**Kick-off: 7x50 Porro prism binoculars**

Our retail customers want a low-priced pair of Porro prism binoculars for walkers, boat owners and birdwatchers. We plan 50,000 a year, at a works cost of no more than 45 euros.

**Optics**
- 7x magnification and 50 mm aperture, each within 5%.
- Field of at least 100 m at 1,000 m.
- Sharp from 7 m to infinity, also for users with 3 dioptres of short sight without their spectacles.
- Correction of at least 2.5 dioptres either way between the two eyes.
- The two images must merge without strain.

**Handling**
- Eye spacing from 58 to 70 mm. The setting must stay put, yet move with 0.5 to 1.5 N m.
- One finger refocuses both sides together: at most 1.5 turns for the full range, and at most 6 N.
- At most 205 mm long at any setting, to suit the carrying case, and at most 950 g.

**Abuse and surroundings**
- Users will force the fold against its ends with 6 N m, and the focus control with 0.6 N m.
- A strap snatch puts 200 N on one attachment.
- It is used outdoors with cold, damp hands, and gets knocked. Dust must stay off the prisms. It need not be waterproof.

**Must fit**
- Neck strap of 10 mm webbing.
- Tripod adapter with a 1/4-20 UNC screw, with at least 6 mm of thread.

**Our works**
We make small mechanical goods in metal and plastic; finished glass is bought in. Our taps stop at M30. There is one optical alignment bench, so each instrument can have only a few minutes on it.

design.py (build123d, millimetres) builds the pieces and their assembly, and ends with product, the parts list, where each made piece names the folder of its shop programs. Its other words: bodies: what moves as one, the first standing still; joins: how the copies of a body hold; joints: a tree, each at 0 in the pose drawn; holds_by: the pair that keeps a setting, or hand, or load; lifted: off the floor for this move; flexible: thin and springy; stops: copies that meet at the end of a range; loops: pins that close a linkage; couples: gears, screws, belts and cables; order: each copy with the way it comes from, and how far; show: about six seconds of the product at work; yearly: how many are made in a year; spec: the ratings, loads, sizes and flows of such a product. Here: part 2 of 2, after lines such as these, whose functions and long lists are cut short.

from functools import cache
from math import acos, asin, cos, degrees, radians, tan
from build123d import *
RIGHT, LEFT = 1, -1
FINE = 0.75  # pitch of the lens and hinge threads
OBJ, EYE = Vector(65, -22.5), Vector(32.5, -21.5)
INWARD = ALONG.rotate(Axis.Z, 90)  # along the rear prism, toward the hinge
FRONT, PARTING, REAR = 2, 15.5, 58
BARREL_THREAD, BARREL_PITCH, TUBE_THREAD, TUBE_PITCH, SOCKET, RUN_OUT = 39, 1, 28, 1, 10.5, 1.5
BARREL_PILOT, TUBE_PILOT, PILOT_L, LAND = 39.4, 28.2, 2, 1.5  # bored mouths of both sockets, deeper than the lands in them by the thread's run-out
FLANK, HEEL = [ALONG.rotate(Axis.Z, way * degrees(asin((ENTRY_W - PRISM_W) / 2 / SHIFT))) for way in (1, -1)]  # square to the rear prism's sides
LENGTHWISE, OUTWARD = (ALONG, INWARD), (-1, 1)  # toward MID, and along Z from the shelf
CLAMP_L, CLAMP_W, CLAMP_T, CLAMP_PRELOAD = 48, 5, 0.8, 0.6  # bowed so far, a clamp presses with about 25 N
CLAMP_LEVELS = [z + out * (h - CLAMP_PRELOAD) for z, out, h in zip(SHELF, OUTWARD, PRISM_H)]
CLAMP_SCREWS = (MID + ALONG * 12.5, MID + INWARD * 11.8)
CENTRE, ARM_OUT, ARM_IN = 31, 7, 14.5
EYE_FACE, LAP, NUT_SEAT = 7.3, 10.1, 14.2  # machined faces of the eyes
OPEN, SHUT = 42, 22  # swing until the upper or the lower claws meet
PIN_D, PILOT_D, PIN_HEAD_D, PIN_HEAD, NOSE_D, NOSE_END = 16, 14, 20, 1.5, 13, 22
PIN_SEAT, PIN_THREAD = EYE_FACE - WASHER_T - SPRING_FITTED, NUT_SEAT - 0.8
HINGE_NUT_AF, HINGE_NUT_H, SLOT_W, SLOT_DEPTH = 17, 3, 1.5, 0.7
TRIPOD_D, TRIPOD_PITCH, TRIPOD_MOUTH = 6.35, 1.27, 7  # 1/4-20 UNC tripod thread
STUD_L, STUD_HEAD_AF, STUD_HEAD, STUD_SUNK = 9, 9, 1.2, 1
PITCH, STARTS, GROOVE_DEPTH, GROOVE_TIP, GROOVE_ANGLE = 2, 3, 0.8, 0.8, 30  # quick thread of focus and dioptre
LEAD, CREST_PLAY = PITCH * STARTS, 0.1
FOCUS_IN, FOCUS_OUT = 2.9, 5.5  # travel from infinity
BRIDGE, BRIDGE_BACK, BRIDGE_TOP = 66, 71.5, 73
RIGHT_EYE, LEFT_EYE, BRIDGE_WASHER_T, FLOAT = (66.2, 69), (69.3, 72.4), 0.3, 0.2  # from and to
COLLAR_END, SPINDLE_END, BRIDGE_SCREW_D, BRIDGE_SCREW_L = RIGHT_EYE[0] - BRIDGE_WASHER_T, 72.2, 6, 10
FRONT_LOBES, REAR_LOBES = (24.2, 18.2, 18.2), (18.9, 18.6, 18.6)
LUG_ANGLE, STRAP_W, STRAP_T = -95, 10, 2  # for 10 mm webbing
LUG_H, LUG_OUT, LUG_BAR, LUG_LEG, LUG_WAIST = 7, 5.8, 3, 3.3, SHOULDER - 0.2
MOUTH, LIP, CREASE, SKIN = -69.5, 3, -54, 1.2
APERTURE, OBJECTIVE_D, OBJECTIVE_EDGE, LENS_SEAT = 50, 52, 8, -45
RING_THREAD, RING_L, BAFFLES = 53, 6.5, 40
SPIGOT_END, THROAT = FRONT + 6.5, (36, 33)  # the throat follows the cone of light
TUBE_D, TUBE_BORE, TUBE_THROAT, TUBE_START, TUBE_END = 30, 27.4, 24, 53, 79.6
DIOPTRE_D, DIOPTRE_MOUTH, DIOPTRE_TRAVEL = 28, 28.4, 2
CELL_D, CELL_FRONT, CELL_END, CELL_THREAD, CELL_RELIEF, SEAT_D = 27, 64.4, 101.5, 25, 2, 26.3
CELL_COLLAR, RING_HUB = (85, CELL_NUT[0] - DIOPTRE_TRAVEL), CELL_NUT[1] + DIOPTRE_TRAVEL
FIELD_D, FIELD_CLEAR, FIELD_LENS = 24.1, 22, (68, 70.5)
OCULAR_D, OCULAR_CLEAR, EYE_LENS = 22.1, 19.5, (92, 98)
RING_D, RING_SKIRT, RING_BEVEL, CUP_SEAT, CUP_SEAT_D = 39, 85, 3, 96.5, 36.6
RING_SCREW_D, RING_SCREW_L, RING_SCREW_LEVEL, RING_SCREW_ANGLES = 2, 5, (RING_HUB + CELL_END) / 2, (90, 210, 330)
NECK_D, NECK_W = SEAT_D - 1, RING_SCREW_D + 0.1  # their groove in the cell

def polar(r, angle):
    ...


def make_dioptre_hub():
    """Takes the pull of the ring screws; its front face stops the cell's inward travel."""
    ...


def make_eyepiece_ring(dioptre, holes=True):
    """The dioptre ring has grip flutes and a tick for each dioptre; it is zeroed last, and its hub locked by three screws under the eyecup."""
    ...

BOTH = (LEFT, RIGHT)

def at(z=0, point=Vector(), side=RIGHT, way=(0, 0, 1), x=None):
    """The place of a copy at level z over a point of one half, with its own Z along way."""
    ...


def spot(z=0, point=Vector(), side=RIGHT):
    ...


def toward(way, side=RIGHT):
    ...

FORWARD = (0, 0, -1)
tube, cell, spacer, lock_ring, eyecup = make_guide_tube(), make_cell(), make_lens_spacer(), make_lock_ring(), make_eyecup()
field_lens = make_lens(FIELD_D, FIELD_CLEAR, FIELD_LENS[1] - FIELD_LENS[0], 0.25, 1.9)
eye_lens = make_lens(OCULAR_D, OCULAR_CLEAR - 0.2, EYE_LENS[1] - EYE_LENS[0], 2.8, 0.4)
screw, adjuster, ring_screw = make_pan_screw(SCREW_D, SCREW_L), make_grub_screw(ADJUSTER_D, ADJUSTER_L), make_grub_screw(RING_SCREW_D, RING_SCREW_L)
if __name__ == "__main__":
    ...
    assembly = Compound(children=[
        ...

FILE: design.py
        *[at(FIELD_LENS[0], EYE, s) * field_lens for s in BOTH],  # Field lens
        *[at(FIELD_LENS[1], EYE, s) * spacer for s in BOTH],  # Lens spacer
        *[at(EYE_LENS[0], EYE, s) * eye_lens for s in BOTH],  # Eye lens
        *[at(FIELD_LENS[0], EYE, s) * lock_ring for s in BOTH],  # Lock ring
        at(0, EYE, LEFT) * make_eyepiece_ring(False),  # Eyepiece ring-1

        at(0, EYE) * make_eyepiece_ring(True),  # Dioptre ring-1
        at(0, EYE) * make_dioptre_hub(),  # Dioptre hub-1
        *[at(RING_SCREW_LEVEL, EYE + polar(NECK_D / 2 + RING_SCREW_L, a), way=polar(1, a)) * ring_screw for a in RING_SCREW_ANGLES],  # Ring screw
        *[at(CUP_SEAT, EYE, s) * eyecup for s in BOTH],  # Eyecup
    ])


def made(folder, material, finish, *threads):
    return {"folder": folder, "material": material, "finish": finish, "threads": list(threads)}


def thread(male, d, pitch, start, end, point=Vector(), side=RIGHT):
    return {"male": male, "d": d, "pitch": pitch, "from": [side * point.X, point.Y, start], "to": [side * point.X, point.Y, end]}


def glass(name, grams):
    return {"bought": name, "material": "glass", "finish": "clear", "grams": grams}


def put(way, travel, *copies, **more):
    return {"put": list(copies), "from": way, "travel": travel, **more}


def hooked(end, side, copy):
    """A clamp goes into its recess aslant, tip first, and is then lowered."""
    way, out = LENGTHWISE[end], Vector(0, 0, OUTWARD[end])
    lip = spot(CLAMP_LEVELS[end] + OUTWARD[end] * CLAMP_T, CLAMP_SCREWS[end] - way * CLAMP_L, side)
    turn = {"at": lip, "axis": toward(way.cross(out) * side, side), "angle": 12}
    return {"put": [copy], "turn": turn, "path": [toward(way * 4 + out, side), toward(out * 20)]}


def half(name, side, n):
    """The steps that build one telescope body; n and n + 2 number its front and rear copies."""
    return [{"put": [f"{name} housing-1"]},
            put(FORTH, 40, f"Front prism-{n}"), hooked(0, side, f"Prism clamp-{n}"), put(FORTH, 20, f"Clamp screw-{n}"),
            put(BACK, 40, f"Rear prism-{n}"), hooked(1, side, f"Prism clamp-{n + 2}"), put(BACK, 20, f"Clamp screw-{n + 2}"),
            put(toward(INWARD, side), 12, f"Collimation screw-{n}"), put(toward(FLANK, side), 12, f"Collimation screw-{n + 2}"),
            put(BACK, 60, f"{name} armour-1"),  # goes on dry; it is peeled back for collimation and glued last
            put(FORTH, 15, f"{name} front cover-1"), put(FORTH, 15, f"Cover screw-{n}"),
            put(BACK, 15, f"{name} rear cover-1"), put(BACK, 35, f"Cover screw-{n + 2}", f"Cover screw-{n + 4}"), put(BACK, 35, f"Guide tube-{n}"),
            {"group": f"{name} objective", "steps": [{"put": [f"Barrel-{n}"]}, put(BACK, 85, f"Barrel sleeve-{n}"), put(FORTH, 35, f"Objective-{n}"), put(FORTH, 25, f"Objective ring-{n}")]},
            put(FORTH, 20, f"@{name} objective")]


def eyepiece(name, side, n):
    """The steps that fill one cell and screw it into its arm."""
    return [{"put": [f"Eyepiece cell-{n}"]}, *[put(FORTH, 40, f"{piece}-{n}") for piece in ("Eye lens", "Lens spacer", "Field lens", "Lock ring")],
            *[put(BACK, 25, "Drag ring-1")] * (side == RIGHT), put(BACK, 45, f"{name} bridge arm-1", lead=LEAD, at=spot(0, EYE, side))]


def copies(order):
    return [c for step in order for c in (copies(step["steps"]) if "group" in step else step["put"]) if c[0] != "@"]


BACK, FORTH, ABOVE = toward((0, 0, 1)), toward(FORWARD), toward((0, 1, 0))
WHEEL_RANGE = [-FOCUS_OUT / LEAD * 360, FOCUS_IN / LEAD * 360]
DIOPTRE_TURN = DIOPTRE_TRAVEL / LEAD * 360
ABS, RUBBER, CASTING, ALLOY, STRONG_ALLOY = ("ABS", "#26272a plastic"), ("rubber EPDM", "black rubber"), ("aluminium A380", "black paint"), ("aluminium 6061-T6", "black anodised"), ("aluminium 7075-T6", "black anodised")
sockets = lambda side: [thread(False, BARREL_THREAD, BARREL_PITCH, FRONT + PILOT_L, FRONT + SOCKET - RUN_OUT, OBJ, side), thread(False, TUBE_THREAD, TUBE_PITCH, REAR - SOCKET + RUN_OUT, REAR - PILOT_L, EYE, side)]
pin_thread = thread(True, PILOT_D, FINE, PIN_THREAD - PIN_SEAT, NUT_SEAT + HINGE_NUT_H - PIN_SEAT)
RING_SCREWS = [f"Ring screw-{n}" for n in (1, 2, 3)]

product = {
    "name": "7x50 Porro prism binoculars",
    "yearly": 50000,
    "pieces": {
        "Left housing": made("left_housing", *CASTING, *sockets(LEFT)),
        "Right housing": made("right_housing", *CASTING, *sockets(RIGHT)),
        "Left armour": made("left_armour", *RUBBER),
        "Right armour": made("right_armour", *RUBBER),
        "Left front cover": made("left_front_cover", *ABS),
        "Right front cover": made("right_front_cover", *ABS),
        "Left rear cover": made("left_rear_cover", *ABS),
        "Right rear cover": made("right_rear_cover", *ABS),
        "Barrel": made("barrel", *ABS, thread(True, BARREL_THREAD, BARREL_PITCH, FRONT + LAND, SPIGOT_END), thread(False, RING_THREAD, FINE, MOUTH + LIP, LENS_SEAT - OBJECTIVE_EDGE + 1)),
        "Barrel sleeve": made("barrel_sleeve", *RUBBER),
        "Objective ring": made("objective_ring", *ALLOY, thread(True, RING_THREAD, FINE, -RING_L, 0)),
        "Prism clamp": {**made("prism_clamp", "stainless spring steel 301", "stainless steel"), "flexible": True},
        "Guide tube": made("guide_tube", *STRONG_ALLOY, thread(True, TUBE_THREAD, TUBE_PITCH, TUBE_START - REAR, -LAND)),

        "Front pin": made("front_pin", *ALLOY, pin_thread, thread(False, TRIPOD_D, TRIPOD_PITCH, 0, NUT_SEAT + HINGE_NUT_H - PIN_SEAT)),
        "Rear pin": made("rear_pin", *ALLOY, pin_thread),
        "Hinge cap": made("hinge_cap", *ABS),
        "Wheel": made("wheel", *ABS),
        "Tyre": made("tyre", *RUBBER),
        "Focus nut": made("focus_nut", *ALLOY),
        "Spindle": made("spindle", *ALLOY, thread(False, BRIDGE_SCREW_D, 1, SPINDLE_END - BRIDGE_SCREW_L - 1, SPINDLE_END)),
        "Left bridge arm": made("left_bridge_arm", *CASTING),
        "Right bridge arm": made("right_bridge_arm", *CASTING),
        "Bridge screw": made("bridge_screw", *ALLOY, thread(True, BRIDGE_SCREW_D, 1, BRIDGE_TOP - SPINDLE_END + RUN_OUT, BRIDGE_SCREW_L)),
        "Eyepiece cell": made("eyepiece_cell", *ALLOY, thread(False, CELL_THREAD, FINE, CELL_FRONT, FIELD_LENS[0] + 1)),
        "Lens spacer": made("lens_spacer", *ABS),
        "Lock ring": made("lock_ring", *ALLOY, thread(True, CELL_THREAD, FINE, CELL_FRONT - FIELD_LENS[0], 0)),
        "Eyepiece ring": made("eyepiece_ring", *ABS),
        "Dioptre ring": made("dioptre_ring", *ABS),
        "Dioptre hub": made("dioptre_hub", *ALLOY),
        "Eyecup": made("eyecup", *RUBBER),
        # Each cemented pair of lenses is drawn as one piece
        "Objective": {**glass("cemented achromat 52 mm, f 175 within 0.5%, in matched pairs, blue coated", 60), "finish": "blue glass"},
        "Front prism": glass("Porro prism 43 x 20, ground within 0.02, BaK4", 29),
        "Rear prism": glass("tapered Porro prism 47 x 28, ground within 0.02, BaK4", 47),
        "Field lens": glass("field lens 24 mm of a 25 mm Kellner eyepiece", 4),
        "Eye lens": glass("cemented eye doublet 22 mm of a 25 mm Kellner eyepiece", 8),
        "Cover screw": {"bought": "ISO7045 M2x6", "finish": "blackened steel"},
        "Clamp screw": {"bought": "ISO7045 M2x6"},
        "Collimation screw": {"bought": "ISO4026 M2.5x5", "finish": "blackened steel"},  # sealed with lacquer once set
        "Ring screw": {"bought": "ISO4026 M2x5", "finish": "blackened steel"},
        "Stop screw": {"bought": "ISO7045 M4x8"},
        "Stop washer": {"bought": "plain washer 4.3 x 10 x 1", "material": "mild steel S235", "finish": "zinc steel"},
        "Hinge washer": {"bought": "brass shim washer 16 x 21 x 0.5", "material": "brass C260", "finish": "brass"},
        "Hinge spring": {"bought": "disc spring 21 x 16.2 x 0.5, free height 1.15, 400 N", "material": "spring steel", "finish": "blackened steel", "flexible": True},
        "Hinge nut": {"bought": "panel nut M14x0.75, 17 across flats, 3 high", "material": "mild steel S235", "finish": "blackened steel", "threads": [thread(False, PILOT_D, FINE, 0, HINGE_NUT_H)]},
        "Cap stud": {"bought": "moulding-in stud 1/4-20 UNC x 9, hexagon head", "material": "brass C360", "finish": "brass", "threads": [thread(True, TRIPOD_D, TRIPOD_PITCH, STUD_SUNK, STUD_L)]},
        "Thrust washer": {"bought": "acetal shim washer 10.6 x 12.8 x 0.5", "material": "acetal (POM)", "finish": "black plastic"},
        "Wave washer": {"bought": "wave washer 10.6 x 12.8 x 0.2, free height 0.8", "material": "spring steel", "finish": "blackened steel", "flexible": True},
        "Bridge washer": {"bought": "acetal shim washer 10 x 16 x 0.3", "material": "acetal (POM)", "finish": "black plastic"},
        "Bridge spring": {"bought": "disc spring DIN 2093 C 16, 16 x 8.2 x 0.4", "material": "spring steel", "finish": "blackened steel", "flexible": True},
        "Drag ring": {"bought": "O-ring 28 x 1, NBR 50 Shore A, greased", "material": "rubber NBR", "finish": "black rubber"},
    },
    "bodies": {
        "left half": ["Left housing-1"],
        "right half": copies(half("Right", RIGHT, 2)),
        "wheel": ["Wheel-1", "Tyre-1", "Focus nut-1"],
        "bridge": ["Spindle-1", "Stop washer-1", "Stop screw-1", "Bridge washer-1", "Bridge washer-2", "Bridge spring-1", "Bridge screw-1", *copies(eyepiece("Left", LEFT, 1)), "Eyepiece ring-1", "Eyecup-1"],
        "right bridge": ["Right bridge arm-1"],
        "dioptre": [*copies(eyepiece("Right", RIGHT, 2)[:-1]), "Dioptre ring-1", "Dioptre hub-1", *RING_SCREWS, "Eyecup-2"],
    },
    "joins": [
        ["Left armour-1", "Left housing-1", "glue"], ["Right armour-1", "Right housing-1", "glue"],
        # Prisms are bedded in a cement that stays pliant, rear covers are cemented because they carry the strap, barrels and guide tubes are lacquered in
        *[[copy, f"{name} housing-1", "glue"] for n, name in ((1, "Left"), (2, "Right")) for copy in (f"Front prism-{n}", f"Rear prism-{n}", f"{name} rear cover-1", f"Barrel-{n}", f"Guide tube-{n}")],
        # Thread locker; the hinge nuts are tightened to 5 N m, and the left cell is locked once both telescopes focus alike
        ["Hinge nut-1", "Front pin-1", "glue"], ["Hinge nut-2", "Rear pin-1", "glue"], ["Stop screw-1", "Spindle-1", "glue"], ["Bridge screw-1", "Spindle-1", "glue"], ["Eyepiece cell-1", "Left bridge arm-1", "glue"],
        *[[f"{piece}-{n}", f"Barrel-{n}", "glue"] for piece in ("Barrel sleeve", "Objective ring") for n in (1, 2)],
        ["Eyepiece ring-1", "Eyepiece cell-1", "glue"], ["Eyecup-1", "Eyepiece ring-1", "glue"], ["Eyecup-2", "Dioptre ring-1", "glue"], ["Tyre-1", "Wheel-1", "glue"],
        ["Dioptre ring-1", "Dioptre hub-1", "glue"],  # epoxy, with their backs flush and their holes in line; the screws' ends key them too
        # The focus nut is knurled, and drawn plain
        ["Wheel-1", "Focus nut-1", "overmould"], ["Hinge cap-1", "Cap stud-1", "overmould"],
    ],
    "joints": [
        # The hinge spring squeezes the right front eye between two greased washers, which holds about 0.9 N m
        {"name": "fold", "type": "hinge", "on": "left half", "moves": "right half", "at": spot(CENTRE), "axis": BACK, "range": [-SHUT, OPEN], "holds_by": ["Hinge washer-2", "Right housing-1"], "lifted": True},
        {"name": "wheel", "type": "hinge", "on": "left half", "moves": "wheel", "at": spot(CENTRE), "axis": BACK, "range": WHEEL_RANGE, "holds_by": ["Wave washer-1", "Focus nut-1"]},
        {"name": "focus", "type": "slide", "on": "left half", "moves": "bridge", "at": spot(BRIDGE), "axis": BACK, "range": [-FOCUS_IN, FOCUS_OUT]},
        {"name": "right focus", "type": "slide", "on": "right half", "moves": "right bridge", "at": spot(BRIDGE, EYE), "axis": BACK, "range": [-FOCUS_IN, FOCUS_OUT]},
        {"name": "dioptre", "type": "screw", "on": "right bridge", "moves": "dioptre", "at": spot(RING_HUB, EYE), "axis": BACK, "pitch": LEAD, "range": [-DIOPTRE_TURN, DIOPTRE_TURN], "holds_by": ["Drag ring-1", "Right bridge arm-1"]},
    ],
    "loops": [{"between": ["right bridge", "bridge"], "at": spot(sum(RIGHT_EYE) / 2), "axis": BACK}],
    "couples": [{"follows": "focus", "drive": "wheel", "ratio": -LEAD / 360, "starts": STARTS, "between": ["Spindle-1", "Focus nut-1"]}],
    "stops": [
        {"joint": "fold", "at": OPEN, "between": ["Right housing-1", "Left housing-1"]},
        {"joint": "fold", "at": -SHUT, "between": ["Right housing-1", "Left housing-1"]},
        {"joint": "wheel", "at": WHEEL_RANGE[0], "between": ["Stop washer-1", "Focus nut-1"]},
        {"joint": "wheel", "at": WHEEL_RANGE[1], "between": ["Spindle-1", "Rear pin-1"]},
        {"joint": "dioptre", "at": DIOPTRE_TURN, "between": ["Eyepiece cell-2", "Right bridge arm-1"]},
        {"joint": "dioptre", "at": -DIOPTRE_TURN, "between": ["Dioptre hub-1", "Right bridge arm-1"]},
    ],
    "order": [
        *half("Left", LEFT, 1),
        put(FORTH, 8, "Hinge washer-1"),  # lies in grease on the upturned eye; the play of the rear lap lets the right half pass over it
        {"group": "right half", "steps": half("Right", RIGHT, 2)}, put(toward((1, 0, 0)), 40, "@right half"),
        {"put": ["Hinge nut-1"], "path": [toward((0, 0, 5)), toward((0, 40, 0))]}, {"put": ["Hinge nut-2"], "path": [toward((0, 0, -5)), toward((0, 40, 0))]},
        # The wheel and the cap are moulded over their inserts, not pushed on
        {"group": "wheel", "steps": [{"put": ["Focus nut-1"]}, put(BACK, 35, "Wheel-1"), put(BACK, 35, "Tyre-1"), put(FORTH, 10, "Thrust washer-1"), put(BACK, 10, "Wave washer-1")]},
        put(ABOVE, 45, "@wheel"), put(BACK, 45, "Rear pin-1"),
        put(BACK, 40, "Spindle-1", lead=LEAD, at=spot()), put(FORTH, 35, "Stop washer-1"), put(FORTH, 40, "Stop screw-1"),
        put(FORTH, 10, "Hinge washer-2"), put(FORTH, 10, "Hinge spring-1"), put(FORTH, 25, "Front pin-1"),
        put(BACK, 10, "Bridge washer-1"), {"group": "right eyepiece", "steps": eyepiece("Right", RIGHT, 2)}, put(BACK, 30, "@right eyepiece"),
        put(BACK, 10, "Bridge washer-2"), {"group": "left eyepiece", "steps": eyepiece("Left", LEFT, 1)}, put(BACK, 30, "@left eyepiece"),
        put(BACK, 10, "Bridge spring-1"), put(BACK, 20, "Bridge screw-1"),
        {"group": "dioptre ring", "steps": [{"put": ["Dioptre ring-1"]}, put(FORTH, 20, "Dioptre hub-1")]},
        # On the collimator: with the right cell at mid travel the left one is set to match it, and the dioptre ring is locked at zero
        put(BACK, 20, "Eyepiece ring-1"), put(BACK, 20, "@dioptre ring"), *[put(toward(polar(1, a)), 10, copy) for a, copy in zip(RING_SCREW_ANGLES, RING_SCREWS)], put(BACK, 15, "Eyecup-1", "Eyecup-2"),
        {"group": "cap", "steps": [{"put": ["Cap stud-1"]}, put(FORTH, 10, "Hinge cap-1")]}, put(FORTH, 20, "@cap"),
    ],
    "show": [
        {"move": {"fold": 36}, "seconds": 1.2}, {"move": {"fold": 0}, "seconds": 1},
        {"move": {"wheel": -320}, "seconds": 1.4}, {"move": {"wheel": 120}, "seconds": 1.4}, {"move": {"wheel": 0, "dioptre": 100}, "seconds": 1},
    ],
    "spec": {"size": [193, 180, None], "grams": 941, "mates": [["Front pin-1", "1/4-20"]],
             "loads": [{"joint": "fold", "newton_metres": 6}, {"joint": "wheel", "newton_metres": 0.6},
                       {"on": "Right rear cover-1", "newtons": 200, "way": BACK, "at": spot(REAR, OBJ + polar(REAR_LOBES[0] + LUG_OUT - LUG_BAR / 2, LUG_ANGLE))}],
             "work": [{"drive": "wheel", "by": "finger", "out": "focus", "travel": FOCUS_IN + FOCUS_OUT}]},
}
